We build for slitting lines, and customers keep telling us the line stands still while someone gets the slit coils off it. I want a coil turnstile for the exit end: the coil car drops a set off, the turnstile turns, the line restarts, and the crew straps and cranes the coils away in their own time. It has to hold two sets of 610 mm bore, up to 6 t each, and one set of 203 mm bore, up to 2.4 t. Sets are up to 1,000 mm wide and coils up to 1,250 mm across. Any mix of full and empty must be safe. The car sets both bores down with their centre 750 mm above the floor, and needs the place it loads within 5 mm sideways of its own centreline. The crane's C-hooks have a leg 140 wide and 160 deep for the big bore, 85 by 80 for the small one.

Going from one set to the next should take under a minute. The line gives us oil at a constant 100 bar and 15 L/min, plus 24 V dc. If either fails, or someone hits the emergency stop, a full turnstile must stop within a second. The foundation is 1.6 m square with a cable pit in the middle, the loaded swing must stay inside a 5.2 m circle, and the crane that sets it down lifts 4.5 t. It's a dirty hall, and slit edges cut into everything. The drive, and whatever stops or feeds it, must come out without unbolting the turnstile from the floor or taking its top off.

We'll make about 10 a year. We're a heavy plate fabricator with a portal mill. There are no press tools for this, and our own lathe and small mill only take short work.

**Design reasoning**

**What the coils ask for**

Three sets must be held at once, so I need three arms, 120° apart. I rate the big arms at 6,804 kg (15,000 lb) and the small one at 2,722 kg (6,000 lb), 13% over the heaviest sets, and use those figures throughout. The worst place for a set is out at the tip. With the tips at 2,200 mm and 2,075 mm from the axis and a set 1,041 wide, the loads act at radii of 1,680 and 1,555.

One full heavy arm tips the machine with 66.7 kN × 1.68 m = 112 kN m. Two full heavy arms give the same, because two equal moments 120° apart add up to one of them. So "any mix" comes down to one number.

**A bearing that leaves the middle open**

A central post with two bearings inside a 430 mm high drum would load each bearing with 112 / 0.43 = 260 kN, and it would stand over the cable pit. A four-point slewing ring of 900 mm race takes the moment in one piece, leaves the centre free and has a catalogue rating of 300 kN m. Its teeth are inside, so ring, deck and base enclose the mesh. The outer ring has 36 M20 bolts on 978. The tipping moment pulls on the worst one with 4 × 112 / (36 × 0.978) = 13 kN, against about 137 kN of preload at 550 N m.

**Two kinds of arm**

A C-hook must reach into the bore while the coil still hangs on the arm. That rules out a solid or closed arm. Each arm is an open channel, and the coil rests on two lines along its edges.

The heavy arm has two 32 mm S355 sides, 240 over all and 255 deep at the foot, with a 50 mm floor between them. At the foot the moment is 66.7 kN × 1.0 m = 67 kN m. The section has 176 × 10⁶ mm⁴, with its top edge 170 above the neutral axis, so the stress is 65 N/mm².

Three arms welded to a hub would put a weld across each root, in full tension. Instead, each side plate is rolled through 60° and runs on as the side of the next arm, so three plates make all six sides. Webs and a top plate close the hub, and a 55 mm deck carries it all. Two of the plates step down to become the walls of the light arm.

The light arm is the tight one. It must fit a 203 bore with room to thread, and still leave 100 mm between its walls for the hook. That leaves walls 117 deep, with their outer edges bevelled to follow the bore, and a 60 mm keel as compression flange. At the foot, 26.7 kN × 0.85 m = 22.7 kN m gives about 114 N/mm², a third of yield. I can't go deeper, because the section already leaves only about 10 mm all round when a coil is threaded. So I keep the screw holes away from the root: the first is at radius 1,025, where the moment has fallen to 62%.

Slit edges would chew the plate edges, so the coils rest on replaceable steel. The heavy arms have 50 mm round bars of 42CrMo4 with a flat milled on, and the light arm has 25 × 6 strips. Both are bought quenched and tempered. The bars are 1,465 long, too long for our lathe and small mill, so the portal mill cuts them. On these seats a 610 bore centres at 750 above the floor and a 203 bore at 749.

**Turning 16 tonnes and stopping it**

The three sets alone have 2 × 6,804 × 1.68² + 2,722 × 1.55² = 45,000 kg m². The coils' own size and the head bring that to about 49,700. Reaching 1 rpm in one second takes 5.2 kN m, plus an estimated 2 kN m of ring friction. An electric gearmotor would need its own power supply and drive, while oil is already at hand. A 250 cm³ orbital motor at 70 bar and 85% gives 237 N m. Through a 7.2:1 planetary gearbox and a 15-tooth pinion on the 75-tooth ring, at 92%, that makes 7.8 kN m. It needs about 9.5 L/min.

The gearbox has a spring-applied brake of 300 N m. At the ring that is 300 × 7.2 × 5 = 10.8 kN m, and with ring friction a full head stops in about 0.4 s. The brake valve alone sees the supply. Its outlet opens the brake and also feeds the slew and lock valves, so the motor can't drive against a closed brake, and losing current or oil closes it.

**Hitting the car's centreline**

I expect the head to come to rest between 6 short and 2 past, at radius 640. Held by the brake alone, that would be 21 mm at the tip. So a 70 mm pin rises from the base into a socket in the deck. Its tapered nose catches the head 10 either side, and then 29 mm of straight shank sits in a straight 71 bore, so a blow on an arm can't drive the pin back down. An 80/36 cylinder at 30 bar pushes with 15 kN. The play in socket and guide, ±0.66 mm, becomes ±2.3 mm at the tip.

Two sensors read a 249 mm acetal strip, set flush in the deck at each station: over one the head creeps, over both it stops. A third tells heavy arms from the light one. Nothing electrical turns, so there is no slip ring.

**A base that is serviced from its sides**

The base is a rolled drum, 1,420 across with a 20 mm wall, between a 40 mm floor plate 1,430 square and a 50 mm top plate. Seven ribs carry the ring's load out to the drum. An open niche takes the lock cylinder. Three windows in the drum serve the valves, the greasing pinion with the sensors, and the drive. The gearbox slides in on a skid plate and is wound up on two threaded rods. It hangs from a plate that two jack screws push into mesh to set the backlash.

**Making ten a year**

Without press tools, nearly everything is cut plate, bent or rolled and welded into two weldments. Both are stress relieved before the portal mill cuts the ring seats, lock bores and bar seats, because welding would pull those out of place. An 880 opening in the floor plate lets welder and cutter inside. Pin and socket are turned from 16MnCr5, case hardened and ground. The pin's guide is a ductile iron casting with a bronze bush. Ring, gearbox, motor, cylinder, valves, sensors, fittings and lubricator are bought.

**Order of assembly**

Guide, cable distributor and slewing ring go on the finished base first. Then come the drive plate, sensors, valve block and lock pipes; then gearbox, motor, hoses, cylinder and pin. The backlash is gauged at the open mesh. The finished head is lowered on and bolted from above with 35 M20. The gear guard and the greasing pinion follow through the rear window. On site the machine is levelled and anchored with six M30 studs.

**Check against the brief**

- Loads: met by calculation for the bearing and the arms, with 65 N/mm² in the heavy ones and 114 in the light one. Deck, welds and base still await a proof load, and before it a calculation, which must also cover the arms' fatigue.
- Set width: met. With coils kept outside radius 930, the light arm has 1,145 mm and the heavy ones 1,270, for sets of 1,000.
- Coil centre height: met, 750 and 749.
- Sideways position: ±2.3 mm from play, of the 5 allowed; errors in hole position add to it, so the drawings must keep them within 2.7 at the tip, and it is to be measured.
- C-hooks: met. There is 158 mm between the heavy bars and 100 between the light walls; the depth is at least 197 and 101. The legs are 140 by 160 and 85 by 80.
- Time: met against a minute, about 41 s fully loaded, and at most 47 s empty, when the head slows at once and creeps longer. Loaded, the fast turn takes 16 s, slowing 2, creep 17, settling 1.5 and the pin's two strokes 4.
- Emergency stop, or loss of oil or current: 0.4 s plus the brake's closing time, which has 0.6 s left; to be worked out for each case, and to be tested.
- Foundation: met for size, 1,430 mm on 1,600. The anchors' hold isn't shown: one full heavy arm tips the machine over the plate's edge with 66.7 kN × 0.965 m = 64 kN m, and its own weight resists with only 25. The pull-out of the studs, 150 to 175 mm from the concrete's edge, must be worked out for the buyer's concrete and pit.
- Swing: met, 4.6 m across, inside 5.2, with 1,250 coils flush with the tips.
- Mass: met on an estimate of 3,600 kg; the crane lifts 4.5 t.
- Dirt and slit edges: the seats can be replaced, the ring has seals and the pin a wiper. How long they last is unknown until tried with slit coils before release.
- Service: met for drive, brake and hydraulics. The gearbox with its pinion is 260 across and 328 high, its window 310 by 370. The slewing ring itself needs the head off.
- Safety of people round the turning head: missed until the guarding described below is designed.

Some weak spots stay open. The arms have no back stop, so the car's travel must end with the coils outside radius 930, clear of the lock's lug; the buyer has yet to confirm that it can, or the arms need a stop. The light arm leaves only about 10 mm each side when a coil is threaded; whether the car steers that closely is also a question for the buyer. The outer ring bolts are reached through four covered holes, with the head inched round between them. The gap under the deck is open, and the swing is marked only by a 5.2 m circle, painted on the floor on site.

Those last two I can't accept on paint alone: before release, the turnstile needs guarding that keeps people out while the head turns, and closes the brake if anyone enters. The model that follows has none yet. Still to be worked out, for the hall it stands in, are where fence and light beams go, how the car and the coils pass them, and whether a single brake valve is safe enough to act on them. Someone walking at 1.6 m/s covers 1.6 m in the second that a stop may take, and an arm can reach 0.85 m through the beams before they trip, so the beams must stand at least 2.45 m outside the swing.

design.py (build123d, millimetres) builds the pieces and their assembly, and ends with product, the parts list, where each made piece names the folder of its shop programs. Its other words: bodies: what moves as one, the first standing still; joins: how the copies of a body hold; joints: a tree, each at 0 in the pose drawn; after: joints that move first; stops: copies that meet at the end of a range; couples: gears, screws, belts and cables; order: each copy with the way it comes from, and how far; show: about six seconds of the product at work; stands: false if it is held, hung or bolted down; mounted: what a wall, door or bench holds; carries: the load of its use; yearly: how many are made in a year; spec: the ratings, loads, sizes and flows of such a product; drives: what moves each axis; tools: tool points with their payload; unit: two parts of one bought reducer or screw; harnesses: wires and cables with their ends, holds and runs, cut to length. Part 1 of 4:

FILE: design.py
"""Three-arm coil turnstile for the exit of a slitting line: two arms for 610 bores, one for 203 bores."""
import math

from build123d import *


# ---- Base
PLATE, PLATE_T = 1430, 40
PIT_D = 880  # opening through which the base is welded and machined inside, and the cables leave
PIT_NOTCH = (340, 410, 35)  # under the drive: lets the cutter reach the corners of the drive plate's seat
DRUM_R, DRUM_T = 710, 20
DRUM_IN = DRUM_R - DRUM_T
TOP_Z, TOP_T = 470, 50
BASE_H, DRUM_H = TOP_Z + TOP_T, TOP_Z - PLATE_T
CORNERS = [(1, -1), (1, 1), (-1, 1), (-1, -1)]
EDGE_ROW = 650
ANCHORS = [(625 * i, 625 * j) for i, j in CORNERS] + [(0, -EDGE_ROW), (0, EDGE_ROW)]
LEVELLERS = [(555 * i, EDGE_ROW * j) for i, j in CORNERS]
LIFT_HOLES = [(485 * i, EDGE_ROW * j) for i, j in CORNERS]
STUD_L, LEVELLER_L = 75, 60
ANCHOR_HOLE_D, ANCHOR_WASHER = 40, (31, 70, 6)  # 5 of shift each way on the studs, under plate washers
BOND_X, BOND_Z = 540, 80  # bonding screws, in the plate's front edge and the niche's left jamb
POCKET_ANGLES = (-90, 90)
POCKET_W, POCKET_H, POCKET_R, POCKET_FRONT, POCKET_T, POCKET_BEND = 190, 143, 580, 703, 10, 15
POCKET_NOTCH = (POCKET_W + 2 * POCKET_T, POCKET_H + POCKET_T)
SKID, SKID_SLOT, SKID_END, SKID_SCREWS, SKID_SCREW_R = (475, 240, 10), (230, 110), 665, (130, 200), 570  # the plate that the gearbox slides on
# Windows in the drum, through which all inside it is fitted and serviced: angle, width, height, z of the sill
HAND_HOLE = (0, 310, 225, 170)  # valves, their unions and the supply hoses' nuts
REAR_HOLE = (90, 360, 200, 220)  # lubricating pinion and index sensors
DRIVE_HOLE = (180, 310, 370, PLATE_T + SKID[2])  # motor and gearbox come out upright, with the head in place
WINDOWS, WINDOW_CORNER = (HAND_HOLE, REAR_HOLE, DRIVE_HOLE), 25
REAR_ANGLE, DRIVE_ANGLE = REAR_HOLE[0], DRIVE_HOLE[0]
RIB_ANGLES, RIB_R, RIB_T, RIB_SNIPE = (30, 60, 120, 210, 240), 450, 20, 20
BOX_RIB_ANGLE, LUBE_RIB_ANGLE = -30, 150  # the ribs that carry the distributor and the lubricator
PASS_D, PASS_R, PASS_Z = 50, 550, 110  # cable holes in the ribs
RAIL_D, RAIL_Z, RAIL_ARC = 12, 430, 156  # cable rail
RAIL_R = RIB_R - RAIL_D / 2
MANHOLE_D, GUARD_T, GEAR_GUARD_D, GEAR_GUARD_PCD = 240, 3, 300, 270  # the hole that reaches the teeth, and its fixed guard

# ---- Lock
LOCK_ANGLE, LOCK_R = -60, 640
LUG_R, LUG_W, LUG_ROOT_W = 780, 274, 360
MARK_W, MARK_DEPTH = 6, 2
NICHE_W, NICHE_T, NICHE_FRONT = 228, 20, 700
NICHE_BACK, NICHE_BEND, NICHE_SLOT, NICHE_SILL = 545, 35, (140, 295, 25), 4  # pipes, hoses and cables pass the slot in its back
NICHE_ARC = 2 * math.degrees(math.asin((NICHE_W / 2 + NICHE_T) / DRUM_IN))
SHELF_Z, SHELF_T, SHELF_R0 = 370, 40, NICHE_BACK + NICHE_BEND
SHELF_SEAT_W, SHELF_SEAT_DEPTH = 190, 3  # the cylinder's seat is faced between the shelf's welds
SHELF_TOP = SHELF_T - SHELF_SEAT_DEPTH
BREATHER_D, BREATHER_L = 5, 20  # vents and drains the room under the pin
BOSS_D, BOSS_T, BOSS_CHAMFER = 180, 23, 2
GUIDE_Z = BASE_H + BOSS_T
GUIDE_FLANGE_T, COLLAR_D, COLLAR_T = 23, 120, 8
GUIDE_D, GUIDE_PLAY, GUIDE_L, GUIDE_MOUTH, GUIDE_PCD, GUIDE_SINK = 95, 0.1, 155, 1, 148, (20, 13)
PRESS, LEAD_IN = 0.1, (1, 3)  # interference on the diameter; chamfer of an entering end, across and along
BUSH_D, BUSH_RIM_D, BUSH_RIM_T, WIPER_T, WIPER_LIP = 80, 88, 4, 7, 3
BUSH_Z, WIPER_Z = GUIDE_Z - GUIDE_L - BUSH_RIM_T, GUIDE_Z + GUIDE_FLANGE_T + COLLAR_T - WIPER_T
BUSH_L = WIPER_Z - BUSH_Z
GUIDE_NIPPLE_Z, GREASE_GROOVE, GREASE_HOLE_D = 460, (6, 1), 4
PIN_D, PIN_PLAY, PIN_Z, PIN_NOSE, PIN_TIP_D, STROKE = 70, 0.16, 382, 15, 56, 60  # pressing the bush in takes 0.07 of the play
PIN_PROUD = 3  # with the pin down, its full diameter ends so far over the wiper's lip
PIN_L = WIPER_Z + WIPER_T + WIPER_LIP + PIN_PROUD + PIN_NOSE - PIN_Z
COUPLER, COUPLER_HEAD, COUPLER_THREAD = (20, 100), (30, 14), (16, 22)  # ISO 7379 shoulder screw on which the pin floats
ROD_FLATS, PIN_FORK, PIN_KEY_SLOT, PIN_SLOT_R = (30, 10), (31, 8), (10, 5), 0.5  # across and along: the rod's flats, the slot over them, the slot in the tip
ROD_END_Z = PIN_Z + PIN_FORK[1]
PIN_HOLE_D, PIN_SINK_D, PIN_WEB = 22, 34, PIN_FORK[1] + COUPLER[1] - 0.2
SOCKET_D, SOCKET_H, SOCKET_RIM_D, SOCKET_RIM_T, SOCKET_RELIEF = 100, 50, 112, 8, (2.5, 0.3, 1.1)
SOCKET_BORE, SOCKET_MOUTH = 71, (3, 6)  # mouth and nose catch the head 10 either side of a station
SOCKET_SINK_D = SOCKET_RIM_D + 1
CYL_FLANGE, CYL_BOLTS, CYL_SPIGOT_L = (120, 180, 25), (83, 149), 8  # holes to ISO 6020-2, ME5
CYL_END_D, CYL_TUBE_D, CYL_L, CYL_HEAD_L, CYL_CAP_L = 130, 110, 250, 90, 80
CYL_FLAT = 60  # from the axis to the seats of ports and switches
CYL_PORT_ANGLE, CYL_PORT_Z = -25, (SHELF_Z - 205, SHELF_Z - 70)  # cap end and rod end: both face the niche's open front
CYL_BORE, ROD_D, PISTON_T, PISTON_Z = 80, 36, 40, -190
CUSHION_D, CUSHION_GAP, SLEEVE_L, SPEAR_L = 44, 1, 40, 22  # the end switches sense the cushion's sleeve and spear
SWITCH, SWITCH_ANGLE, SWITCH_Z, SWITCH_SCREWS, SWITCH_GLAND = (50, 30, 22), 32, (SHELF_Z - 55, CYL_PORT_Z[0]), 30, 8

# ---- Head
HEAD_ANGLE = 33
ARM_STEP = 120
HEAVY_ARMS, LIGHT_ARM = (0, ARM_STEP), 2 * ARM_STEP
ARMS = (*HEAVY_ARMS, LIGHT_ARM)
LUG_ANGLES = [LOCK_ANGLE + k * ARM_STEP for k in range(3)]
DECK_R, DECK_Z, DECK_T = 720, 605, 55
DECK_TOP = DECK_Z + DECK_T
DECK_LUG_R, DECK_LUG_W, DECK_LUG_ROOT_W, DECK_LUG_BLEND = 800, 250, 390, 60
COVER, COVER_CORNER, COVER_SCREWS = (220, 160, 6), 20, (180, 120)
POINTER, POINTER_SCREW_Z = (20, 120, 8), (DECK_TOP - 15, DECK_TOP - 40)
POINTER_TOP = DECK_TOP - 4
ARM_W, SIDE_T, ARM_TOP, ARM_TIP = 240, 32, 990, 2200
CHANNEL = ARM_W - 2 * SIDE_T
SIDE_H = ARM_TOP - DECK_TOP
FOOT_R, FOOT_BLEND, ROOT_UNDER, TIP_UNDER, NOSE_H, UNDERCUT = 680, 35, 735, 752, 48, 190
HUB_BEND = 320
HUB_R, FOOT_WEB_R, WEB_T, HUB_TOP_T, VENT_D = 310, 635, 30, 20, 30  # webs and top of the hub
WELD_LAND = 12  # the hub's top is set back for a fillet weld
HUB_TOP_Z = ARM_TOP - WELD_LAND - HUB_TOP_T
FLOOR_R, FLOOR_TIP, FLOOR_Z, FLOOR_T, FLOOR_UNDERCUT, FLOOR_NOSE_H = FOOT_WEB_R + WEB_T, 2000, 715, 50, 70, 15
FLOOR_TOP = FLOOR_Z + FLOOR_T
SPACER_TOP, SPACER_R = 850, (1300, 1940)  # spacers and foot webs end under the hook's way
BAR_D, BAR_R0, BAR_L, BAR_RISE, BAR_CHAMFER = 50, 745, 1465, 20, 2
BAR_PITCH, BAR_SCREWS, BAR_GRIP, BAR_SINK_D = 275, 6, 30, 18
BAR_Y = (ARM_W - SIDE_T) / 2
BAR_HOLES = [BAR_L / 2 + (k - (BAR_SCREWS - 1) / 2) * BAR_PITCH for k in range(BAR_SCREWS)]
LIGHT_CHANNEL, LIGHT_TIP, LIGHT_FOOT_R, LIGHT_STEP_R = 100, 2075, 705, 390
LIGHT_W = LIGHT_CHANNEL + 2 * SIDE_T
LIGHT_UNDER, LIGHT_FLOOR, LIGHT_H = 50, 80, 167  # over the deck
LIGHT_NOSE_H, LIGHT_UNDERCUT, LIGHT_LEAD = 32, 85, (90, 8)
LIGHT_LAND, LIGHT_SLOPE, RUN_OUT = 4, 40, 60
LIGHT_BEVELS = [(700, LIGHT_H, LIGHT_SLOPE), (810, LIGHT_UNDER, 150)]  # the walls' edges lie in a 203 bore: from where, at what height, tilt
KEEL_T, KEEL_BEVEL, KEEL_BEVEL_R, KEEL_UNDERCUT = 60, 15, 730, 90  # the light arm's floor is its compression flange
KEEL_TIP, FILLER_R = 2005, 570
PACKER_R, PACKER_T = 690, LIGHT_FLOOR - KEEL_T
STRIP_R0, STRIP_L, STRIP_W, STRIP_T, STRIP_EDGE, STRIP_RAMP = 730, 1340, 25, 6, 2.5, (15, 3)
STRIP_PITCH, STRIP_SCREWS, STRIP_END, STRIP_TAP = 250, 5, 45, 12
STRIP_HOLES = [STRIP_L - STRIP_END - k * STRIP_PITCH for k in reversed(range(STRIP_SCREWS))]  # none near the root, where the edge has most tension

# ---- Slewing ring and drive
RING_OD, RACE_D, RING_GAP, RING_T, RING_STEP, BALL_D, BALLS = 1022, 900, 2, 65, 10, 30, 72
OUTER_PCD, INNER_PCD, OUTER_BOLTS, RING_BOLT_L, RING_CHAMFER = 978, 822, 36, 110, 1  # all ring bolts are worked from above
OUTER_SINK, OUTER_THREAD_L, INNER_SPOT, INNER_THREAD_L = (33, 21), 30, (40, 2), 35
BAY_BOLTS, BAY_BOLT_STEP, CHANNEL_BOLT_ANGLE, WELL_D = 10, 8, 6, 42  # the toothed ring is drilled to order, clear of the arms' walls
REACH_D, REACH_ANGLES, BOLT_GUARD, BOLT_GUARD_SCREWS = 40, (40, 80), (190, 60), 160  # two pairs of covered holes in the deck pass over the outer bolts
REGISTER, REGISTER_PLAY = 3, 0.2  # the recesses that centre the rings
INNER_Z = DECK_Z + REGISTER - RING_T
OUTER_Z = INNER_Z - RING_STEP
RACE_Z = INNER_Z + (RING_T - RING_STEP) / 2
SEAT_OD, SEAT_ID, SEAT_T = 1060, 910, OUTER_Z + REGISTER - BASE_H
SEAL_W, SEAL_T = 9, 4
FILL_ANGLE, FILL_D, FILL_PIN_D = 90, 32, 8  # the balls' filling hole and the raceway's soft spot lie square to the coil car's track
MODULE, RING_TEETH, PINION_TEETH, SHIFT, PRESSURE_ANGLE, BACKLASH, RING_FACE = 10, 75, 15, 0.5, 20, 0.4, 57
DRIVE_R = MODULE * (RING_TEETH - PINION_TEETH) / 2
PINION_Z, PINION_HUB_D, PINION_HUB_L, PINION_FACE, TOOTH_CHAMFER, ROOT_ROUND, HUB_CHAMFER = 512, 110, 26, 65, 3, 3, 1.5
PINION_D, PINION_L = MODULE * (PINION_TEETH + 2 + 2 * SHIFT), PINION_HUB_L + PINION_FACE
SHAFT_D, SHAFT_L, KEY, KEY_SINK, KEY_HUB, KEYWAY_R, KEY_ANGLES = 70, 79, (70, 20, 12), 7.5, 4.9, 0.4, (0, 120)  # DIN 6885
END_PLATE_D, END_PLATE_T, END_SINK_D, END_SCREWS = 95, 10, 98, 36
GEARBOX_RATIO, GEARBOX_SPIGOT, GEARBOX_PCD, GEARBOX_BOLTS, GEARBOX_FLANGE_T = 7.2, 190, 230, 10, 20
DRIVE_PLATE, DRIVE_CORNER, DRIVE_BOLTS = (270, 390, 28), 45, (140, 320)
TONGUE_W, TONGUE_H, DRIVE_SEAT_DEPTH, DRIVE_SEAT_CORNER, DRIVE_PASS_D = 380, 4, 3, 35, 200
DRIVE_SEAT = (DRIVE_PLATE[0] + 6, TONGUE_W + REGISTER_PLAY)  # the plate's tongue slides in it, toward the ring's teeth
JACK_BLOCK, JACK_BLOCK_SCREWS, JACK_SPAN, JACK_GAP, JACK_L = (25, 70, 30), 40, 240, 8, 50
GEARBOX_Z, CARRIER_Z, CARRIER_T = TOP_Z + DRIVE_SEAT_DEPTH - DRIVE_PLATE[2], 372, 40
MOTOR_Z, MOTOR_SPIGOT, MOTOR_BOLTS, MOTOR_FLANGE_T = 275, 82.55, 106.4, 16  # SAE A, two bolts
MOTOR_SHAFT_D, MOTOR_SHAFT_L, MOTOR_KEY, MOTOR_KEY_SINK, MOTOR_KEY_Z = 32, 67, (45, 10, 8), 5, 38
MOTOR_L, MOTOR_PORT_X, MOTOR_PORT_Y, BRAKE_PORT_X, FITTING_L = 172, 55, 20, 92, 20
WHEEL_TEETH, WHEEL_FACE, WHEEL_ROOT_ROUND, WHEEL_BORE, WHEEL_Z = 12, 50, 4, 20, INNER_Z + 3  # the lubricating pinion, which turns on the grease post
HATCH_D, HATCH_SPIGOT_L, HATCH_FLANGE, HATCH_PCD, HATCH_RECESS = 156, 6, (206, 10), 182, 5  # post and pinion are lowered through the top plate on this hatch
POST_D, POST_CHAMFER, POST_PASS_D, POST_Z = WHEEL_BORE - 0.2, 1, 26, TOP_Z + HATCH_SPIGOT_L - HATCH_RECESS
POST_FOOT, POST_SHOULDER, POST_SCREWS, POST_BORE_D, POST_OUTLET_D, POST_WASHER = (58, 8), (30, WHEEL_Z - POST_Z), 46, 10, 3, (6.4, 25, 1.5)
POST_H, POST_OUTLET_Z = POST_SHOULDER[1] + WHEEL_FACE + 0.5, POST_SHOULDER[1] + WHEEL_FACE / 2
POST_BORE_L = POST_OUTLET_Z + POST_OUTLET_D
LUBE_D, LUBE_L, LUBE_R, LUBE_Z = 75, 120, 560, 300  # the lubricator stands just inside the drive's opening

# ---- Index sensors and their targets
INDEX_R, ARM_SENSOR_R, SENSOR_SPAN, SENSOR_SLIDE, SENSOR_GAP, SENSOR_PASS_D = 560, 630, 240, 10, 3, 30  # the span is the way in which the head slows down
STOP_WINDOW = 5  # either side of a station, the strip lies over both sensors
INDEX_STRIP, INDEX_STRIP_R, INDEX_CORNER, INDEX_STRIP_PLAY, INDEX_SCREWS = (60, SENSOR_SPAN + 2 * STOP_WINDOW), 566, 12, 1, 120
INDEX_D, INDEX_T, INDEX_PLAY, INDEX_SINK = 40, 20, 0.2, (13, 15)
SENSOR_Z, SENSOR_L, SENSOR_NUT_T = DECK_Z - SENSOR_GAP, 65, 4
BRIDGE_R = (INDEX_R + ARM_SENSOR_R) / 2
BRIDGE_W, BRIDGE_SPAN, BRIDGE_L, BRIDGE_T, BRIDGE_H, BRIDGE_SCREWS = 106, 310, 390, 3, 62, 358
SENSOR_HOLE_D, BRIDGE_HOLE_D = 18.5, 10  # sensor bracket M18, and the feet

# ---- Oil circuit
G14, G38, G12, UNION, HOSE_NUT = (13.16, 1.337), (16.66, 1.337), (20.96, 1.814), (17.46, 1.588), (16, 1.5)  # threads: major diameter, pitch
M10_FINE = (10, 1)
PORTS = {G14: (11.8, 14), G38: (15.25, 14), M10_FINE: (9, 10)}  # core drill, depth of thread
NG6_PORTS = {"P": (1.25, -10.4), "A": (-7.55, 0), "T": (1.25, 10.4), "B": (9.95, 0)}  # ISO 4401 size 03
NG6_BOLTS = [(-20.25, 15.5), (20.25, 16.25), (20.25, -16.25), (-20.25, -15.5)]
NG6_PORT_D, NG6_PIN, NG6_PIN_HOLE, NG6_RING, NG6_RECESS = 6.5, (12.75, -16.25), (4, 5), (9.25, 1.78), (12.8, 1.4)
BLOCK, BLOCK_X, BLOCK_Z, STATION_PITCH, BLOCK_SCREWS = (140, 180, 85), 540, 250, 55, (64, 130)
SLEW_Z, LOCK_Z, BRAKE_Z = BLOCK_Z - STATION_PITCH, BLOCK_Z, BLOCK_Z + STATION_PITCH
SUPPLY_SPAN, GAUGE_SPAN, SUPPLY_DEPTH, WORK_DEPTH, FEED_GALLERY = 102, 42, 24, 46, (5.5, 65)  # across the block, and under the valve face
SUPPLY_BORES, GAUGE_BORES, FEED_BORE = ((14, 29), (14, 160)), ((6, 25), (6, 46)), (11.8, 138)  # diameter, and depth from the top; P, then T
CROSS_D, PLUG_RING = 8.2, (10.2, 13.5, 1)
NG6_DEPTHS = {"P": FEED_GALLERY[1] + 3, "T": SUPPLY_DEPTH + 5, "A": WORK_DEPTH + 5, "B": WORK_DEPTH + 5}
BRAKE_DEPTHS = {**NG6_DEPTHS, "P": NG6_DEPTHS["T"], "B": NG6_DEPTHS["P"]}
SIDE = {"P": -1, "A": -1, "T": 1, "B": 1}  # from which each port is cross drilled; also the valves' A and B ends
CROSS_DEPTHS = {name: BLOCK[0] / 2 - SIDE[name] * x for name, (x, _) in NG6_PORTS.items()}
SANDWICH_T, VALVE_GRIP = 40, 34.5
COIL_PLUG_X, COIL_PLUG_W, COIL_CABLE_Z, COIL_GLAND_L = 59, 30, 70, 16
ELBOW_RISE, ELBOW_REACH, ELBOW_W = 36, 29, 19
STAND_W, STAND_H, STAND_T, STAND_FOOT, STAND_BEND, STAND_SCREWS = 120, 300, 8, 80, 12, (55, 80)
STAND_X = BLOCK_X - BLOCK[2]
PIPE_D, PIPE_WALL, PIPE_BEND, PIPE_Y, UNION_L, UNION_GRIP = 10, 1.5, 30, 190, 19, 9
LONG_STUD_L = 60  # the G1/4 studs are long: the unions stand clear of the coils, and the gearbox's flange is lowered past the brake pipe
PIPE_CLAMP, PIPE_CLAMP_SCREWS, PIPE_CLAMP_SINK, PIPE_CLAMP_R = (30, 37, 13.5), 20, (11, 7), 655  # one half of a clamp, DIN 3015-1
PIPE_LANE, PIPE_LANE_R = PIPE_CLAMP[2] - NICHE_W / 2, 590  # from here outward, the lock's pipes run along the niche's left wall, outside the cylinder's screws
STUD_BORE, FACE_RING, FACE_GROOVE = 6.5, (9.25, 1.78), (12.8, 8, 1.4)  # O-ring face seal, ISO 8434-3
SLEEVE_FLANGE, SLEEVE_NECK, SLEEVE_FLOOR, BRAZE_GAP = (15.7, 4.5), (13.2, 9.5), 1, 0.05
HOSE_D, HOSE_BORE, HOSE_BEND, HOSE_END_L, HOSE_SEAT, HOSE_GRIP, HOSE_DROOP = 15, 8, 120, 55, 27, 9, 22
HOSE_NUT_L, FERRULE, SWEEP_RISE, SWEEP_REACH, SWEEP_BEND = 18, (20.3, 31), 40, 60, 18  # the swept ends, on the manifold
CLAMP, CLAMP_PLATE, CLAMP_R, CLAMP_PITCH = (30, 53, 13.5), (30, 52, 3), 485, 29  # one half of a twin clamp, and its cover plate, DIN 3015-3

# ---- Distributor
BOX, BOX_R, BOX_Z, BOX_SCREWS = (56, 190, 25), 590, 290, 176
BOX_PORTS = [(x, y) for y in (62, 32, 2, -28) for x in (-14, 14)]
BOX_TRUNK_Y, BOX_TRUNK_L = -62, 20
EARTH_R, EARTH_Z, EARTH_LUG_T = 505, 170, 1  # the earth lead's lug lies between a bare spot of the rib and the washer
CLIP_R, CLIP_D, LEAD_CLIP_D, EARTH_CLIP_D, CLIP_WALL, CLIP_REACH = 475, 10, 6, 5, 2, 14
CLIP_BAR_T, CLIP_BAR_W, CLIP_BAR_AT, LEAD_Z = 10, 25, (622, 162), (352, 314, 270)  # the upright that holds the leads of lock and brake valve
SLEW_CLIP_X, SLEW_LANE = (600, 465), 75  # where the slew valve's two cables are held on their way to the pit
EARTH_LANE, TRUNK_LANE = 32, 75  # from the rib to the lines that leave by the pit
GROMMET_WALL, GROMMET_LIP = 4, 3

# Metric fasteners. Thread: pitch, clearance hole
THREAD = {4: (0.7, 4.5), 5: (0.8, 5.5), 6: (1, 6.6), 8: (1.25, 9), 10: (1.5, 11), 12: (1.75, 13.5), 16: (2, 17.5), 20: (2.5, 22), 24: (3, 26), 30: (3.5, 33)}
TAP_DEPTH = {5: 12, 6: 14, 8: 20, 10: 24, 12: 25, 16: 26}
TAP_RUNOUT = 3  # pitches that the drill goes deeper
DRILL_ANGLE = 140
TURNED_R = 0.8  # inside corners of hardened pieces
CAP_HEAD = {4: (7, 3), 5: (8.5, 4), 6: (10, 5), 8: (13, 6), 10: (16, 8), 12: (18, 10), 16: (24, 14), 20: (30, 17)}  # ISO 4762: head, key
SUNK_HEAD = 2.24  # ISO 10642: head across, in diameters
HEX_HEAD = {6: (10, 4), 8: (13, 5.3), 10: (16, 6.4), 12: (18, 7.5), 20: (30, 12.5)}  # ISO 4017: flats, height
WASHER = {6: (6.4, 12, 1.6), 8: (8.4, 16, 1.6), 20: (21, 37, 3)}  # ISO 7089

UP = (Align.CENTER, Align.CENTER, Align.MIN)
DOWN = (Align.CENTER, Align.CENTER, Align.MAX)
OUTWARD = (Align.MIN, Align.CENTER, Align.MIN)
FLIP = Rot(180, 0, 0)


def turned(angle):
    return Rot(0, 0, angle)


def facing(at, normal, x_dir):
    return Plane(origin=at, x_dir=x_dir, z_dir=normal).location


def circle_of(pcd, count, start=0):
    return [turned(start + k * 360 / count) * Pos(pcd / 2, 0) for k in range(count)]


def corners_of(x, y):
    return [Pos(i * x / 2, j * y / 2) for i, j in CORNERS]


def pair(x=0, y=0):
    return [Pos(s * x / 2, s * y / 2) for s in (-1, 1)]


def point(place, x=0, y=0, z=0):
    return (place * Pos(x, y, z)).position


def way(place, x=0, y=0, z=0):
    return point(place, x, y, z) - place.position


# ---- Places that pieces share
HEAD = turned(HEAD_ANGLE)
LIGHT = HEAD * turned(LIGHT_ARM)
LOCK = turned(LOCK_ANGLE) * Pos(LOCK_R, 0)
DRIVE = Pos(point(turned(DRIVE_ANGLE), DRIVE_R))
PINION = DRIVE * Pos(0, 0, PINION_Z) * turned(DRIVE_ANGLE + (HEAD_ANGLE - DRIVE_ANGLE) * RING_TEETH / PINION_TEETH)
HOSE_CLAMP = turned(LOCK_ANGLE) * Pos(CLAMP_R, 0, PLATE_T)
SKID_HOLES = [turned(DRIVE_ANGLE) * Pos(SKID_SCREW_R, 0) * p for p in corners_of(*SKID_SCREWS)]
PLATE_BOND = facing((BOND_X, -PLATE / 2, PLATE_T / 2), (0, -1, 0), (1, 0, 0))
JAMB_BOND = facing((NICHE_FRONT - NICHE_BACK, -(NICHE_W + NICHE_T) / 2, BOND_Z - PLATE_T), (1, 0, 0), (0, 0, 1))
PIPE_CLAMP_SEATS = [facing((PIPE_CLAMP_R - NICHE_BACK, -NICHE_W / 2, z - PLATE_T), (0, 1, 0), (1, 0, 0)) for z in CYL_PORT_Z]
PIPE_CLAMP_HOLES = [seat * p for seat in PIPE_CLAMP_SEATS for p in pair(y=PIPE_CLAMP_SCREWS)]
POST = turned(REAR_ANGLE) * Pos(MODULE * (RING_TEETH - WHEEL_TEETH) / 2, 0)
WHEEL = POST * Pos(0, 0, WHEEL_Z) * turned((HEAD_ANGLE - REAR_ANGLE) * RING_TEETH / WHEEL_TEETH)
HATCH_HOLES = circle_of(HATCH_PCD, 4, 45)
HATCH_TAPS = [POST * p * FLIP for p in HATCH_HOLES]
LUBE_SEAT = facing((LUBE_R, RIB_T / 2, LUBE_Z - PLATE_T), (0, 1, 0), (-1, 0, 0))
SENSORS = turned(REAR_ANGLE) * Pos(BRIDGE_R, 0)
INDEXERS = [turned(REAR_ANGLE) * p for p in [*[Pos(INDEX_R, 0) * side for side in pair(y=SENSOR_SPAN)], Pos(ARM_SENSOR_R, 0)]]
MANIFOLD = facing((BLOCK_X, 0, BLOCK_Z), (1, 0, 0), (0, -1, 0))
BOX_SEAT = facing((BOX_R, RIB_T / 2, BOX_Z - PLATE_T), (0, 1, 0), (-1, 0, 0))
EARTH_SEAT = facing((EARTH_R, RIB_T / 2, EARTH_Z - PLATE_T), (0, 1, 0), (-1, 0, 0))
CLIP_SEAT = facing((CLIP_R, -RIB_T / 2, PASS_Z - PLATE_T + CLIP_REACH), (0, -1, 0), (1, 0, 0))
BOX_RIB = turned(BOX_RIB_ANGLE) * Pos(0, 0, PLATE_T)
EARTH_CLIP, TRUNK_CLIP = [BOX_RIB * Pos(CLIP_R, lane + CLIP_REACH) for lane in (EARTH_LANE, TRUNK_LANE)]
CLIP_BAR = BOX_RIB * Pos(*CLIP_BAR_AT)
LEAD_SEATS = [facing((0, 0, z - PLATE_T + CLIP_REACH), (-1, 0, 0), (0, -1, 0)) for z in LEAD_Z]
SLEW_CLIPS = [Pos(x, 0) * turned(a) * Pos(0, SLEW_LANE + CLIP_REACH, PLATE_T) for a in (180, 0) for x in SLEW_CLIP_X]
OUTER_HOLES = circle_of(OUTER_PCD, OUTER_BOLTS, 180 / OUTER_BOLTS)
BAY_BOLT_ANGLES = [arm + ARM_STEP / 2 + (k - (BAY_BOLTS - 1) / 2) * BAY_BOLT_STEP for arm in ARMS for k in range(BAY_BOLTS)]
CHANNEL_BOLT_ANGLES = [*[arm + s * CHANNEL_BOLT_ANGLE for arm in HEAVY_ARMS for s in (-1, 1)], LIGHT_ARM]
INNER_HOLES = [turned(a) * Pos(INNER_PCD / 2, 0) for a in BAY_BOLT_ANGLES + CHANNEL_BOLT_ANGLES]
BOLT_WELL = Pos(INNER_PCD / 2 - HUB_R, 0)
GEARBOX_HOLES = circle_of(GEARBOX_PCD, GEARBOX_BOLTS, 180 / GEARBOX_BOLTS)
JACKS = [DRIVE * Pos((DRIVE_PLATE[0] + JACK_BLOCK[0]) / 2 + JACK_GAP, 0) * p * FLIP for p in pair(y=JACK_SPAN)]
JACK_HOLES = [jack * p for jack in JACKS for p in pair(y=JACK_BLOCK_SCREWS)]
JACK_SEAT = Pos(JACK_BLOCK[0] / 2, 0, JACK_BLOCK[2] / 2) * Rot(0, 90, 0) * turned(30)
REACH_HOLES = [turned(a + s * 180 / OUTER_BOLTS) * Pos(OUTER_PCD / 2, 0, DECK_T) for a in REACH_ANGLES for s in (-1, 1)]
BOLT_GUARDS = [turned(a) * Pos(OUTER_PCD / 2, 0, DECK_T) * turned(90) for a in REACH_ANGLES]
BOLT_GUARD_HOLES = [guard * p for guard in BOLT_GUARDS for p in pair(x=BOLT_GUARD_SCREWS)]
GEAR_GUARD_HOLES = circle_of(GEAR_GUARD_PCD, 4)
GUARD_HOLES = [p * FLIP for p in GEAR_GUARD_HOLES]
GUIDE_HOLES = circle_of(GUIDE_PCD, 4, 45)
STAND_HOLES = [Pos(STAND_X + STAND_SCREWS[0], 0) * p for p in pair(y=STAND_SCREWS[1])]
RING_NIPPLES = [p * Rot(0, 90, 0) for p in circle_of(RING_OD, 4, 60)]
FILL_HOLE = turned(FILL_ANGLE) * Pos(RING_OD / 2, 0, RACE_Z - OUTER_Z) * Rot(0, 90, 0)
FILL_PIN = turned(FILL_ANGLE) * Pos(OUTER_PCD / 2, 0)
GUIDE_NIPPLE = Pos(GUIDE_D / 2, 0, GUIDE_NIPPLE_Z - GUIDE_Z) * Rot(0, 90, 0)
BUSH_HOLES = [p * Pos(0, 0, GUIDE_NIPPLE_Z - BUSH_Z) * Rot(0, 90, 0) for p in circle_of(BUSH_D, 2, 90)]
BREATHER = Pos(SHELF_R0 - LOCK_R, 0, CYL_SPIGOT_L + BREATHER_D / 2) * Rot(0, -90, 0)
POST_OUTLET = Pos(POST_D / 2, 0, POST_OUTLET_Z) * Rot(0, 90, 0)
KEY_SEATS = [turned(a) * facing((SHAFT_D / 2 - KEY_SINK, 0, SHAFT_L / 2), (1, 0, 0), (0, 0, 1)) for a in KEY_ANGLES]
MOTOR_KEY_SEAT = facing((MOTOR_SHAFT_D / 2 - MOTOR_KEY_SINK, 0, MOTOR_KEY_Z), (1, 0, 0), (0, 0, 1))
MOTOR_PORTS = [Pos(MOTOR_PORT_X, s * MOTOR_PORT_Y, SLEW_Z - MOTOR_Z) * Rot(0, 90, 0) for s in (1, -1)]
DRAIN_PORT = Pos(0, 0, -MOTOR_L) * FLIP
BRAKE_PORT = Pos(BRAKE_PORT_X, 0, BRAKE_Z - GEARBOX_Z) * Rot(0, 90, 0)
CYL_PORTS = [turned(CYL_PORT_ANGLE) * facing((CYL_FLAT, 0, z - SHELF_Z), (1, 0, 0), (0, -1, 0)) for z in CYL_PORT_Z]
ELBOW_FACE = Pos(ELBOW_REACH, 0, ELBOW_RISE) * Rot(0, 90, 0)
SWEEP_MOUTH = Pos(SWEEP_REACH, 0, SWEEP_RISE) * Rot(0, 90, 0)
SWITCH_SEATS = [turned(SWITCH_ANGLE) * facing((CYL_FLAT, 0, z - SHELF_Z), (1, 0, 0), (0, 1, 0)) for z in SWITCH_Z]
POINTER_SEATS = [facing((DECK_LUG_R, 0, z - DECK_Z), (1, 0, 0), (0, 1, 0)) for z in POINTER_SCREW_Z]
STRIP_SEATS = {s: Pos(STRIP_R0, s * (LIGHT_CHANNEL / 2 + LIGHT_LAND), LIGHT_H) * Rot(-s * LIGHT_SLOPE, 0, 0) * Pos(0, s * STRIP_W / 2) for s in (1, -1)}
SLEW_STATION, LOCK_STATION, BRAKE_STATION = STATIONS = [Pos(0, BLOCK_Z - z) for z in (SLEW_Z, LOCK_Z, BRAKE_Z)]
OIL_HOLES = [(station * Pos(*NG6_PORTS[name]), depth) for station, depths in zip(STATIONS, (NG6_DEPTHS, NG6_DEPTHS, BRAKE_DEPTHS)) for name, depth in depths.items()]
WORK_LINES = [(SLEW_STATION, "A"), (SLEW_STATION, "B"), (LOCK_STATION, "A"), (LOCK_STATION, "B"), (BRAKE_STATION, "B")]
PLUGGED_LINES = [*[(station, "T") for station in STATIONS], (BRAKE_STATION, "P")]
WORK_PORTS = [s * Pos(SIDE[n] * BLOCK[0] / 2, 0, -WORK_DEPTH) * Rot(0, SIDE[n] * 90, 0) for s, n in WORK_LINES]
PLUG_PORTS = [s * Pos(SIDE[n] * BLOCK[0] / 2, NG6_PORTS[n][1], -SUPPLY_DEPTH) * Rot(0, SIDE[n] * 90, 0) for s, n in PLUGGED_LINES]
SUPPLY_PORTS, GAUGE_PORTS = [[facing((SIDE[n] * span / 2, -BLOCK[1] / 2, -SUPPLY_DEPTH), (0, -1, 0), (0, 0, -1)) for n in "PT"] for span in (SUPPLY_SPAN, GAUGE_SPAN)]
FEED_PORT = facing((FEED_GALLERY[0], -BLOCK[1] / 2, -FEED_GALLERY[1]), (0, -1, 0), (0, 0, -1))
BLOCK_FIXINGS = [Pos(0, 0, -BLOCK[2]) * p * FLIP for p in corners_of(*BLOCK_SCREWS)]
GLAND_OUT, GLAND_UP, GLAND_DOWN = Rot(0, 90, 0), Rot(90, 0, 0), Rot(-90, 0, 0)
SLEW_GLANDS, LOCK_GLANDS, BRAKE_GLANDS = [
    {end: Pos(SIDE[end] * COIL_PLUG_X, 0, COIL_CABLE_Z) * aim * Pos(0, 0, COIL_PLUG_W / 2) for end, aim in aims.items()}
    for aims in ({"B": GLAND_DOWN, "A": GLAND_DOWN}, {"B": GLAND_OUT, "A": GLAND_UP}, {"A": GLAND_OUT})
]
DECK_BOLTS = [Pos(0, 0, DECK_T) * p for p in INNER_HOLES]
DECK_SOCKETS = [turned(a) * Pos(LOCK_R, 0) for a in LUG_ANGLES]
COVER_HOLES = [socket * Pos(0, 0, DECK_T) * p for socket in DECK_SOCKETS for p in corners_of(*COVER_SCREWS)]
POINTER_HOLES = [turned(a) * seat for a in LUG_ANGLES for seat in POINTER_SEATS]
INDEX_STRIP_SEATS = [turned(arm + REAR_ANGLE) * Pos(INDEX_STRIP_R, 0) * FLIP for arm in ARMS]
INDEX_PLUG_SEAT = turned(LIGHT_ARM) * INDEXERS[-1] * FLIP
INDEX_SEATS = [*[seat * p for seat in INDEX_STRIP_SEATS for p in pair(y=INDEX_SCREWS)], INDEX_PLUG_SEAT]


# ---- Features
def bore(d, depth):
    Cylinder(d / 2, depth, align=DOWN, mode=Mode.SUBTRACT)


def gallery(d, depth):
    """A blind oil hole, with the drill's point."""
    lathe((0, 0), (d / 2, 0), (d / 2, -depth), (0, -depth - d / 2 / math.tan(math.radians(DRILL_ANGLE / 2))), mode=Mode.SUBTRACT)


def tap(d, depth=None):
    """A blind coarse thread."""
    pitch, depth = THREAD[d][0], depth or TAP_DEPTH[d]
    bore(d, depth)
    bore(d - pitch, depth + TAP_RUNOUT * pitch)


def threaded_port(size):
    """A pipe thread or fine thread for a fitting."""
    (d, pitch), (core, depth) = size, PORTS[size]
    bore(d, depth)
    bore(core, depth + TAP_RUNOUT * pitch)


def lathe(*profile, mode=Mode.ADD):
    """Revolves an outline of (radius, z) about z."""
    with BuildSketch(Plane.XZ) as outline:
        Polygon(*profile, align=None)
    add(revolve(outline.sketch, Axis.Z, mode=Mode.PRIVATE), mode=mode)


def ring(outer_d, inner_d, z0, z1, mode=Mode.ADD):
    lathe((inner_d / 2, z0), (outer_d / 2, z0), (outer_d / 2, z1), (inner_d / 2, z1), mode=mode)


def hexagon(flats, z0, z1, mode=Mode.ADD):
    with BuildSketch(Plane.XY.offset(z0)) as outline:
        RegularPolygon(flats / 2, 6, major_radius=False)
    add(extrude(outline.sketch, amount=z1 - z0, mode=Mode.PRIVATE), mode=mode)


def circles_at(builder, z):
    """The edges of a turned piece at this height, from the axis outward."""
    return builder.edges().filter_by(GeomType.CIRCLE).filter_by_position(Axis.Z, z - 0.1, z + 0.1).sort_by(SortBy.RADIUS)


def lug_outline(disc_r, tip_r, tip_w, root_w):
    root = math.sqrt(disc_r**2 - (root_w / 2) ** 2) - 1
    return [(root, -root_w / 2), (tip_r, -tip_w / 2), (tip_r, tip_w / 2), (root, root_w / 2)]


def flat_plate(length, width, height):
    with BuildPart() as plate:
        Box(length, width, height, align=OUTWARD)
    return plate.part


def gear_outline(teeth, inner_r, outer_r, thinning, root_round=0):
    """Shifted involute teeth, one centred on +x; of an internal gear, its gaps."""
    alpha, pitch_r = math.radians(PRESSURE_ANGLE), MODULE * teeth / 2
    base_r = pitch_r * math.cos(alpha)
    half = (MODULE * (math.pi / 2 + 2 * SHIFT * math.tan(alpha)) - thinning) / (2 * pitch_r) + math.tan(alpha) - alpha
    start = max(inner_r, base_r)
    radii = [start + (outer_r - start) * (k / 6) ** 1.5 for k in range(7)]

    def flank(k, side, r, aside=0):
        roll = math.acos(min(base_r / r, 1))
        angle = 2 * math.pi * k / teeth + side * (half - math.tan(roll) + roll + aside / r)
        return Vector(r * math.cos(angle), r * math.sin(angle))

    edges = []
    for k in range(teeth):
        for side in (-1, 1):
            edges.append(Edge.make_spline([flank(k, side, r) for r in radii]))
            if root_round:
                foot = flank(k, side, inner_r, root_round)
                edges.append(Edge.make_tangent_arc(foot, Vector(foot.Y, -foot.X) * side, flank(k, side, start)))
        edges.append(Edge.make_three_point_arc(*[flank(k, side, outer_r) for side in (-1, 0, 1)]))
        edges.append(Edge.make_three_point_arc(*[flank(k + (1 - side) / 2, side, inner_r, root_round) for side in (1, 0, -1)]))
    return Face(Wire.combine(edges)[0])


def bent_tube(points, d, bore_d, radius):
    """A tube through the corner points, with its origin at the first."""
    own = [p - points[0] for p in points]
    with BuildPart() as tube:
        with BuildLine() as path:
            at = own[0]
            for before, corner, after in zip(own, own[1:], own[2:]):
                into, onward = (corner - before).normalized(), (after - corner).normalized()
                setback = radius * math.tan(math.radians(into.get_angle(onward)) / 2)
                Line(at, corner - into * setback)
                at = corner + onward * setback
                TangentArc(corner - into * setback, at, tangent=into)
            Line(at, own[-1])
        with BuildSketch(Plane(origin=own[0], z_dir=own[1])):
            Circle(d / 2)
            Circle(bore_d / 2, mode=Mode.SUBTRACT)
        sweep(path=path.wire())
    return tube.part


# ---- Base weldment
def make_base_plate():
    with BuildPart() as plate:
        Box(PLATE, PLATE, PLATE_T, align=UP)
        with Locations((0, 0, PLATE_T)):
            bore(PIT_D, PLATE_T)
            for places, d in ((ANCHORS, ANCHOR_HOLE_D), (LEVELLERS, 20), (LIFT_HOLES, 24)):
                with Locations(*places):
                    bore(d, PLATE_T)
            with Locations(*STAND_HOLES):
                tap(12)
            with Locations(*SKID_HOLES):
                tap(8)
        with BuildSketch():
            with Locations(DRIVE):
                RectangleRounded(*PIT_NOTCH)
        extrude(amount=PLATE_T, mode=Mode.SUBTRACT)
        with Locations(HOSE_CLAMP):
            tap(8)
        with Locations(EARTH_CLIP, TRUNK_CLIP, *SLEW_CLIPS):
            tap(5)
        with Locations(PLATE_BOND):
            tap(10)
    return plate.part


def make_drum():
    """Rolled from one whole plate; its notches and windows are cut once it is round."""
    with BuildPart() as drum:
        with Locations(turned(LOCK_ANGLE)):
            ring(2 * DRUM_R, 2 * DRUM_IN, 0, DRUM_H)
        with BuildSketch(Plane.XZ.rotated((0, 0, LOCK_ANGLE - NICHE_ARC / 2))):
            with Locations((DRUM_IN, DRUM_H / 2)):
                Rectangle(4 * DRUM_T, DRUM_H)
        revolve(axis=Axis.Z, revolution_arc=NICHE_ARC, mode=Mode.SUBTRACT)
        with Locations(*map(turned, POCKET_ANGLES)):
            Box(DRUM_R + DRUM_T, *POCKET_NOTCH, align=OUTWARD, mode=Mode.SUBTRACT)
        for angle, width, height, sill in WINDOWS:
            with BuildSketch(Plane.YZ.rotated((0, 0, angle))):
                with Locations((0, sill - PLATE_T + height / 2)):
                    RectangleRounded(width, height, WINDOW_CORNER)
            extrude(amount=DRUM_R + DRUM_T, mode=Mode.SUBTRACT)
    return drum.part


def make_top_plate():
    with BuildPart() as plate:
        with BuildSketch():
            Circle(DRUM_R)
            with Locations(turned(LOCK_ANGLE)):
                Polygon(*lug_outline(DRUM_R, LUG_R, LUG_W, LUG_ROOT_W), align=None)
                with Locations((LUG_R, 0)):
                    Rectangle(2 * MARK_DEPTH, MARK_W, mode=Mode.SUBTRACT)  # station mark, read against the pointers
        extrude(amount=TOP_T)
        with Locations((0, 0, TOP_T)):
            bore(MANHOLE_D, TOP_T)
            with Locations(*OUTER_HOLES):  # tapped only below, which leaves the bolts more length to stretch
                bore(THREAD[20][1], TOP_T - OUTER_THREAD_L)
                bore(20, TOP_T)
            with Locations(LOCK):
                bore(GUIDE_D, TOP_T)
            with Locations(DRIVE):
                bore(DRIVE_PASS_D, TOP_T)
                with Locations(*corners_of(*DRIVE_BOLTS)):
                    bore(20, TOP_T)
            with Locations(*INDEXERS):
                bore(SENSOR_PASS_D, TOP_T)
            with Locations(SENSORS), Locations(*pair(y=BRIDGE_SCREWS)):
                tap(8)
            with Locations(POST):
                bore(HATCH_D, TOP_T)
        with BuildSketch():
            with Locations(DRIVE):
                RectangleRounded(*DRIVE_SEAT, DRIVE_SEAT_CORNER)
        extrude(amount=DRIVE_SEAT_DEPTH, mode=Mode.SUBTRACT)
        with Locations(*JACK_HOLES):
            tap(10)
        with Locations(*GUARD_HOLES, *HATCH_TAPS):
            tap(8)
    return plate.part


def make_seat_ring():
    with BuildPart() as seat_ring:
        ring(SEAT_OD, SEAT_ID, 0, SEAT_T)
        with Locations((0, 0, SEAT_T)):
            bore(RING_OD + REGISTER_PLAY, REGISTER)
        with Locations(*OUTER_HOLES):
            Hole(THREAD[20][1] / 2)
    return seat_ring.part


def make_rib():
    with BuildPart() as rib:
        with BuildSketch(Plane.XZ) as outline:
            with Locations((RIB_R, 0)):
                Rectangle(DRUM_IN - RIB_R - 0.1, DRUM_H, align=(Align.MIN, Align.MIN))
            chamfer(outline.vertices().group_by(Axis.X)[-1], RIB_SNIPE)  # clears the drum's seams
            with Locations((PASS_R, PASS_Z - PLATE_T)):
                Circle(PASS_D / 2, mode=Mode.SUBTRACT)
        extrude(amount=RIB_T / 2, both=True)
    return rib.part


def make_distributor_rib():
    with BuildPart() as rib:
        add(make_rib())
        with Locations(*[BOX_SEAT * p for p in pair(y=BOX_SCREWS)], CLIP_SEAT):
            tap(5)
        with Locations(EARTH_SEAT):
            bore(6, RIB_T)
    return rib.part


def make_lubricator_rib():
    """One G1/4 thread takes the lubricator on one side and the hose fitting on the other."""
    with BuildPart() as rib:
        add(make_rib())
        with Locations(LUBE_SEAT):
            bore(G14[0], RIB_T)
    return rib.part


def bent_channel(depth, width, thickness, radius, height):
    """An upright U that opens toward +x; the sizes are those inside."""
    with BuildPart() as wall:
        with BuildSketch():
            with Locations((depth, 0)):
                RectangleRounded(2 * (depth + thickness), width + 2 * thickness, radius + thickness)
                RectangleRounded(2 * depth, width, radius, mode=Mode.SUBTRACT)
        extrude(amount=height)
        split(bisect_by=Plane.YZ.offset(depth), keep=Keep.BOTTOM)
    return wall.part


def make_niche_wall():
    with BuildPart() as wall:
        add(bent_channel(NICHE_FRONT - NICHE_BACK, NICHE_W, NICHE_T, NICHE_BEND, DRUM_H))
        with BuildSketch(Plane.YZ):
            with Locations((0, NICHE_SILL)):
                RectangleRounded(*NICHE_SLOT, align=(Align.CENTER, Align.MIN))
        extrude(amount=-NICHE_T, mode=Mode.SUBTRACT)
        with Locations(JAMB_BOND):
            tap(10)
        with Locations(*PIPE_CLAMP_HOLES):
            bore(6, NICHE_T)
    return wall.part


def make_shelf():
    with BuildPart() as shelf:
        with Locations((SHELF_R0 - LOCK_R, 0, -SHELF_SEAT_DEPTH)):
            Box(NICHE_FRONT - SHELF_R0, NICHE_W, SHELF_T, align=OUTWARD)
            Box(NICHE_FRONT - SHELF_R0, SHELF_SEAT_W, SHELF_SEAT_DEPTH, align=OUTWARD, mode=Mode.SUBTRACT)
        Hole(GUIDE_D / 2)
        with Locations(*corners_of(*CYL_BOLTS)):
            Hole(16 / 2)
        with Locations(BREATHER):
            bore(BREATHER_D, BREATHER_L)
    return shelf.part


def make_lock_boss():
    with BuildPart() as boss:
        ring(BOSS_D, GUIDE_D, 0, BOSS_T)
        chamfer(boss.edges().group_by(Axis.Z)[-1].sort_by(SortBy.LENGTH)[-1], BOSS_CHAMFER)
        with Locations(*GUIDE_HOLES):
            Hole(12 / 2)
    return boss.part


def make_pocket_wall():
    return bent_channel(POCKET_FRONT - POCKET_R, POCKET_W, POCKET_T, POCKET_BEND, POCKET_H)


def make_pocket_roof():
    with BuildPart() as roof:
        with BuildSketch():
            with Locations((-POCKET_T, 0)):
                Rectangle(DRUM_R - POCKET_R + 2 * POCKET_T, POCKET_W + 2 * POCKET_T, align=(Align.MIN, Align.CENTER))
            with Locations((-POCKET_R, 0)):
                Circle(DRUM_R, mode=Mode.INTERSECT)
        extrude(amount=POCKET_T)
    return roof.part


def make_cable_rail():
    with BuildPart() as rail:
        with BuildSketch(Plane.XZ):
            with Locations((RAIL_R, 0)):
                Circle(RAIL_D / 2)
        revolve(axis=Axis.Z, revolution_arc=RAIL_ARC)
    return rail.part


def make_clip_bar():
    with BuildPart() as bar:
        Box(CLIP_BAR_T, CLIP_BAR_W, DRUM_H, align=OUTWARD)
        with Locations(*LEAD_SEATS):
            bore(5, CLIP_BAR_T)
    return bar.part

# ---- Head weldment
def make_deck():
    with BuildPart() as deck:
        with BuildSketch() as outline:
            Circle(DECK_R)
            with Locations(*[turned(a) for a in LUG_ANGLES]):
                Polygon(*lug_outline(DECK_R, DECK_LUG_R, DECK_LUG_W, DECK_LUG_ROOT_W), align=None)
            fillet([v for v in outline.vertices() if abs(v.Y) > 1], DECK_LUG_BLEND)
        extrude(amount=DECK_T)
        with Locations(FLIP):
            bore(RACE_D - RING_GAP + REGISTER_PLAY, REGISTER)
        with Locations(*DECK_BOLTS):
            bore(*INNER_SPOT)
            bore(THREAD[20][1], DECK_T)
        with Locations(*REACH_HOLES):
            bore(REACH_D, DECK_T)
        with Locations(*BOLT_GUARD_HOLES):
            tap(8)
        with Locations(*[socket * FLIP for socket in DECK_SOCKETS]):
            bore(SOCKET_D, DECK_T)
            bore(SOCKET_SINK_D, SOCKET_RIM_T)
        with BuildSketch(*[Plane(seat) for seat in INDEX_STRIP_SEATS]):
            RectangleRounded(*INDEX_STRIP, INDEX_CORNER)
        extrude(amount=-INDEX_T, mode=Mode.SUBTRACT)
        with Locations(INDEX_PLUG_SEAT):
            bore(INDEX_D, INDEX_T)
        with Locations(*INDEX_SEATS), Locations((0, 0, -INDEX_T)):
            tap(6)
        with Locations(*COVER_HOLES, *POINTER_HOLES):
            tap(6)
    return deck.part


def bend_start(width, other_width):
    """How far out along an arm its side leaves the bend that joins it to the next arm."""
    step = math.radians(ARM_STEP)
    return (other_width / 2 + HUB_BEND + (width / 2 + HUB_BEND) * math.cos(step)) / math.sin(step)


def bay_outline(next_w, next_tip, wall=0):
    """The open bay between a heavy arm along +x and the next arm, seen from above; with a wall, the side plate too."""
    other, near, far = turned(ARM_STEP), ARM_W / 2 - wall, wall - next_w / 2
    a, b = (bend_start(ARM_W, next_w), near), point(other, bend_start(next_w, ARM_W), far)
    with BuildSketch() as bay:
        with BuildLine():
            TangentArc(a, b, tangent=(-1, 0))
            Polyline(b, point(other, next_tip, far), point(other, next_tip, -ARM_W), (ARM_TIP, ARM_W), (ARM_TIP, near), a)
        make_face()
    return bay.sketch


def heavy_offcut():
    """What is cut away under a heavy arm, seen from the side."""
    root, heel = (FOOT_R, ROOT_UNDER - DECK_TOP), (ARM_TIP - UNDERCUT, TIP_UNDER - DECK_TOP)
    with BuildSketch() as profile:
        Polygon((FOOT_R, 0), (ARM_TIP, 0), (ARM_TIP, SIDE_H - NOSE_H), heel, root, align=None)
        fillet(profile.vertices().sort_by_distance(root)[0], FOOT_BLEND)
    return profile.sketch


def light_offcut():
    """What is cut away under and over the light arm, seen from the side."""
    root, step = (LIGHT_FOOT_R, LIGHT_UNDER), (LIGHT_STEP_R, LIGHT_H)
    with BuildSketch() as profile:
        Polygon((LIGHT_FOOT_R, 0), (LIGHT_TIP, 0), (LIGHT_TIP, LIGHT_H - LIGHT_NOSE_H), (LIGHT_TIP - LIGHT_UNDERCUT, LIGHT_UNDER), root, align=None)
        with Locations(step):
            Rectangle(LIGHT_TIP - LIGHT_STEP_R, SIDE_H, align=(Align.MIN, Align.MIN))
        fillet([profile.vertices().sort_by_distance(corner)[0] for corner in (root, step)], FOOT_BLEND)
    return profile.sketch


def bent_side(next_w, next_tip):
    """One plate, bent at the hub, is a side of two neighbouring arms."""
    extrude(bay_outline(next_w, next_tip, SIDE_T), amount=SIDE_H, dir=(0, 0, 1))
    extrude(bay_outline(next_w, next_tip), amount=SIDE_H, dir=(0, 0, 1), mode=Mode.SUBTRACT)


def light_edges(side):
    """The planes of the upper and the lower bevel of the light arm's wall: x runs along the edge, z points out of the metal."""
    return [Pos(r, side * (LIGHT_CHANNEL / 2 + LIGHT_LAND), z) * Rot(-side * tilt, 0, 0) for r, z, tilt in LIGHT_BEVELS]


def edge_bevel(leg, edge, width):
    """Milled out to the arm's tip; toward the hub the cutter leaves sideways, by the bevel's width."""
    run_out = way(leg * edge, x=-RUN_OUT) + way(leg, y=width)
    with BuildSketch(Plane(leg * edge * Plane.YZ.location)) as cutter:
        Rectangle(4 * SIDE_T, SIDE_T, align=(Align.CENTER, Align.MIN))
    extrude(cutter.sketch, amount=ARM_TIP, mode=Mode.SUBTRACT)
    extrude(cutter.sketch, amount=run_out.length, dir=run_out.normalized(), mode=Mode.SUBTRACT)


def heavy_leg(angle, side):
    """Outline and threads of a heavy arm's side."""
    extrude(Plane.XZ.rotated((0, 0, angle)) * heavy_offcut(), amount=ARM_W, both=True, mode=Mode.SUBTRACT)
    with Locations(turned(angle)), Locations(*[(BAR_R0 + x, side * BAR_Y, SIDE_H) for x in BAR_HOLES]):
        tap(10)


def light_leg():
    """Outline, bevels, lead-in and threads of the light arm's left wall."""
    leg, y, (lead_l, lead_w) = turned(ARM_STEP), -LIGHT_W / 2, LIGHT_LEAD
    extrude(Plane.XZ.rotated((0, 0, ARM_STEP)) * light_offcut(), amount=LIGHT_W, both=True, mode=Mode.SUBTRACT)
    for edge in light_edges(-1):
        edge_bevel(leg, edge, LIGHT_LAND - SIDE_T)
    with BuildSketch(Plane(leg)) as lead_in:
        Polygon((LIGHT_TIP - lead_l, y), (LIGHT_TIP + lead_l, y - lead_w), (LIGHT_TIP + lead_l, y + 2 * lead_w), align=None)
    extrude(lead_in.sketch, amount=SIDE_H, mode=Mode.SUBTRACT)
    with Locations(leg * STRIP_SEATS[-1]), Locations(*[(x, 0) for x in STRIP_HOLES]):
        tap(6, STRIP_TAP)


def make_rear_side_plate():
    with BuildPart() as plate:
        bent_side(ARM_W, ARM_TIP)
        heavy_leg(0, 1)
        heavy_leg(ARM_STEP, -1)
    return plate.part


def make_left_side_plate():
    with BuildPart() as plate:
        bent_side(LIGHT_W, LIGHT_TIP)
        heavy_leg(0, 1)
        light_leg()
    return plate.part


def make_right_side_plate():
    with BuildPart() as plate:
        mirror(make_left_side_plate(), about=Plane.XZ)
    return plate.part


def make_hub_top():
    front_bay = bay_outline(LIGHT_W, LIGHT_TIP, SIDE_T)
    with BuildPart() as top:
        with BuildSketch():
            RegularPolygon(HUB_R - WELD_LAND, 3, major_radius=False, rotation=ARM_STEP / 2)
            add(bay_outline(ARM_W, ARM_TIP, SIDE_T), mode=Mode.SUBTRACT)
            add(front_bay, rotation=ARM_STEP, mode=Mode.SUBTRACT)
            mirror(front_bay, about=Plane.XZ, mode=Mode.SUBTRACT)
            Circle(VENT_D / 2, mode=Mode.SUBTRACT)
        extrude(amount=HUB_TOP_T)
    return top.part


def make_hub_web():
    return flat_plate(WEB_T, CHANNEL, HUB_TOP_Z - DECK_TOP)


def make_light_hub_web():
    return flat_plate(WEB_T, LIGHT_CHANNEL, HUB_TOP_Z - DECK_TOP)
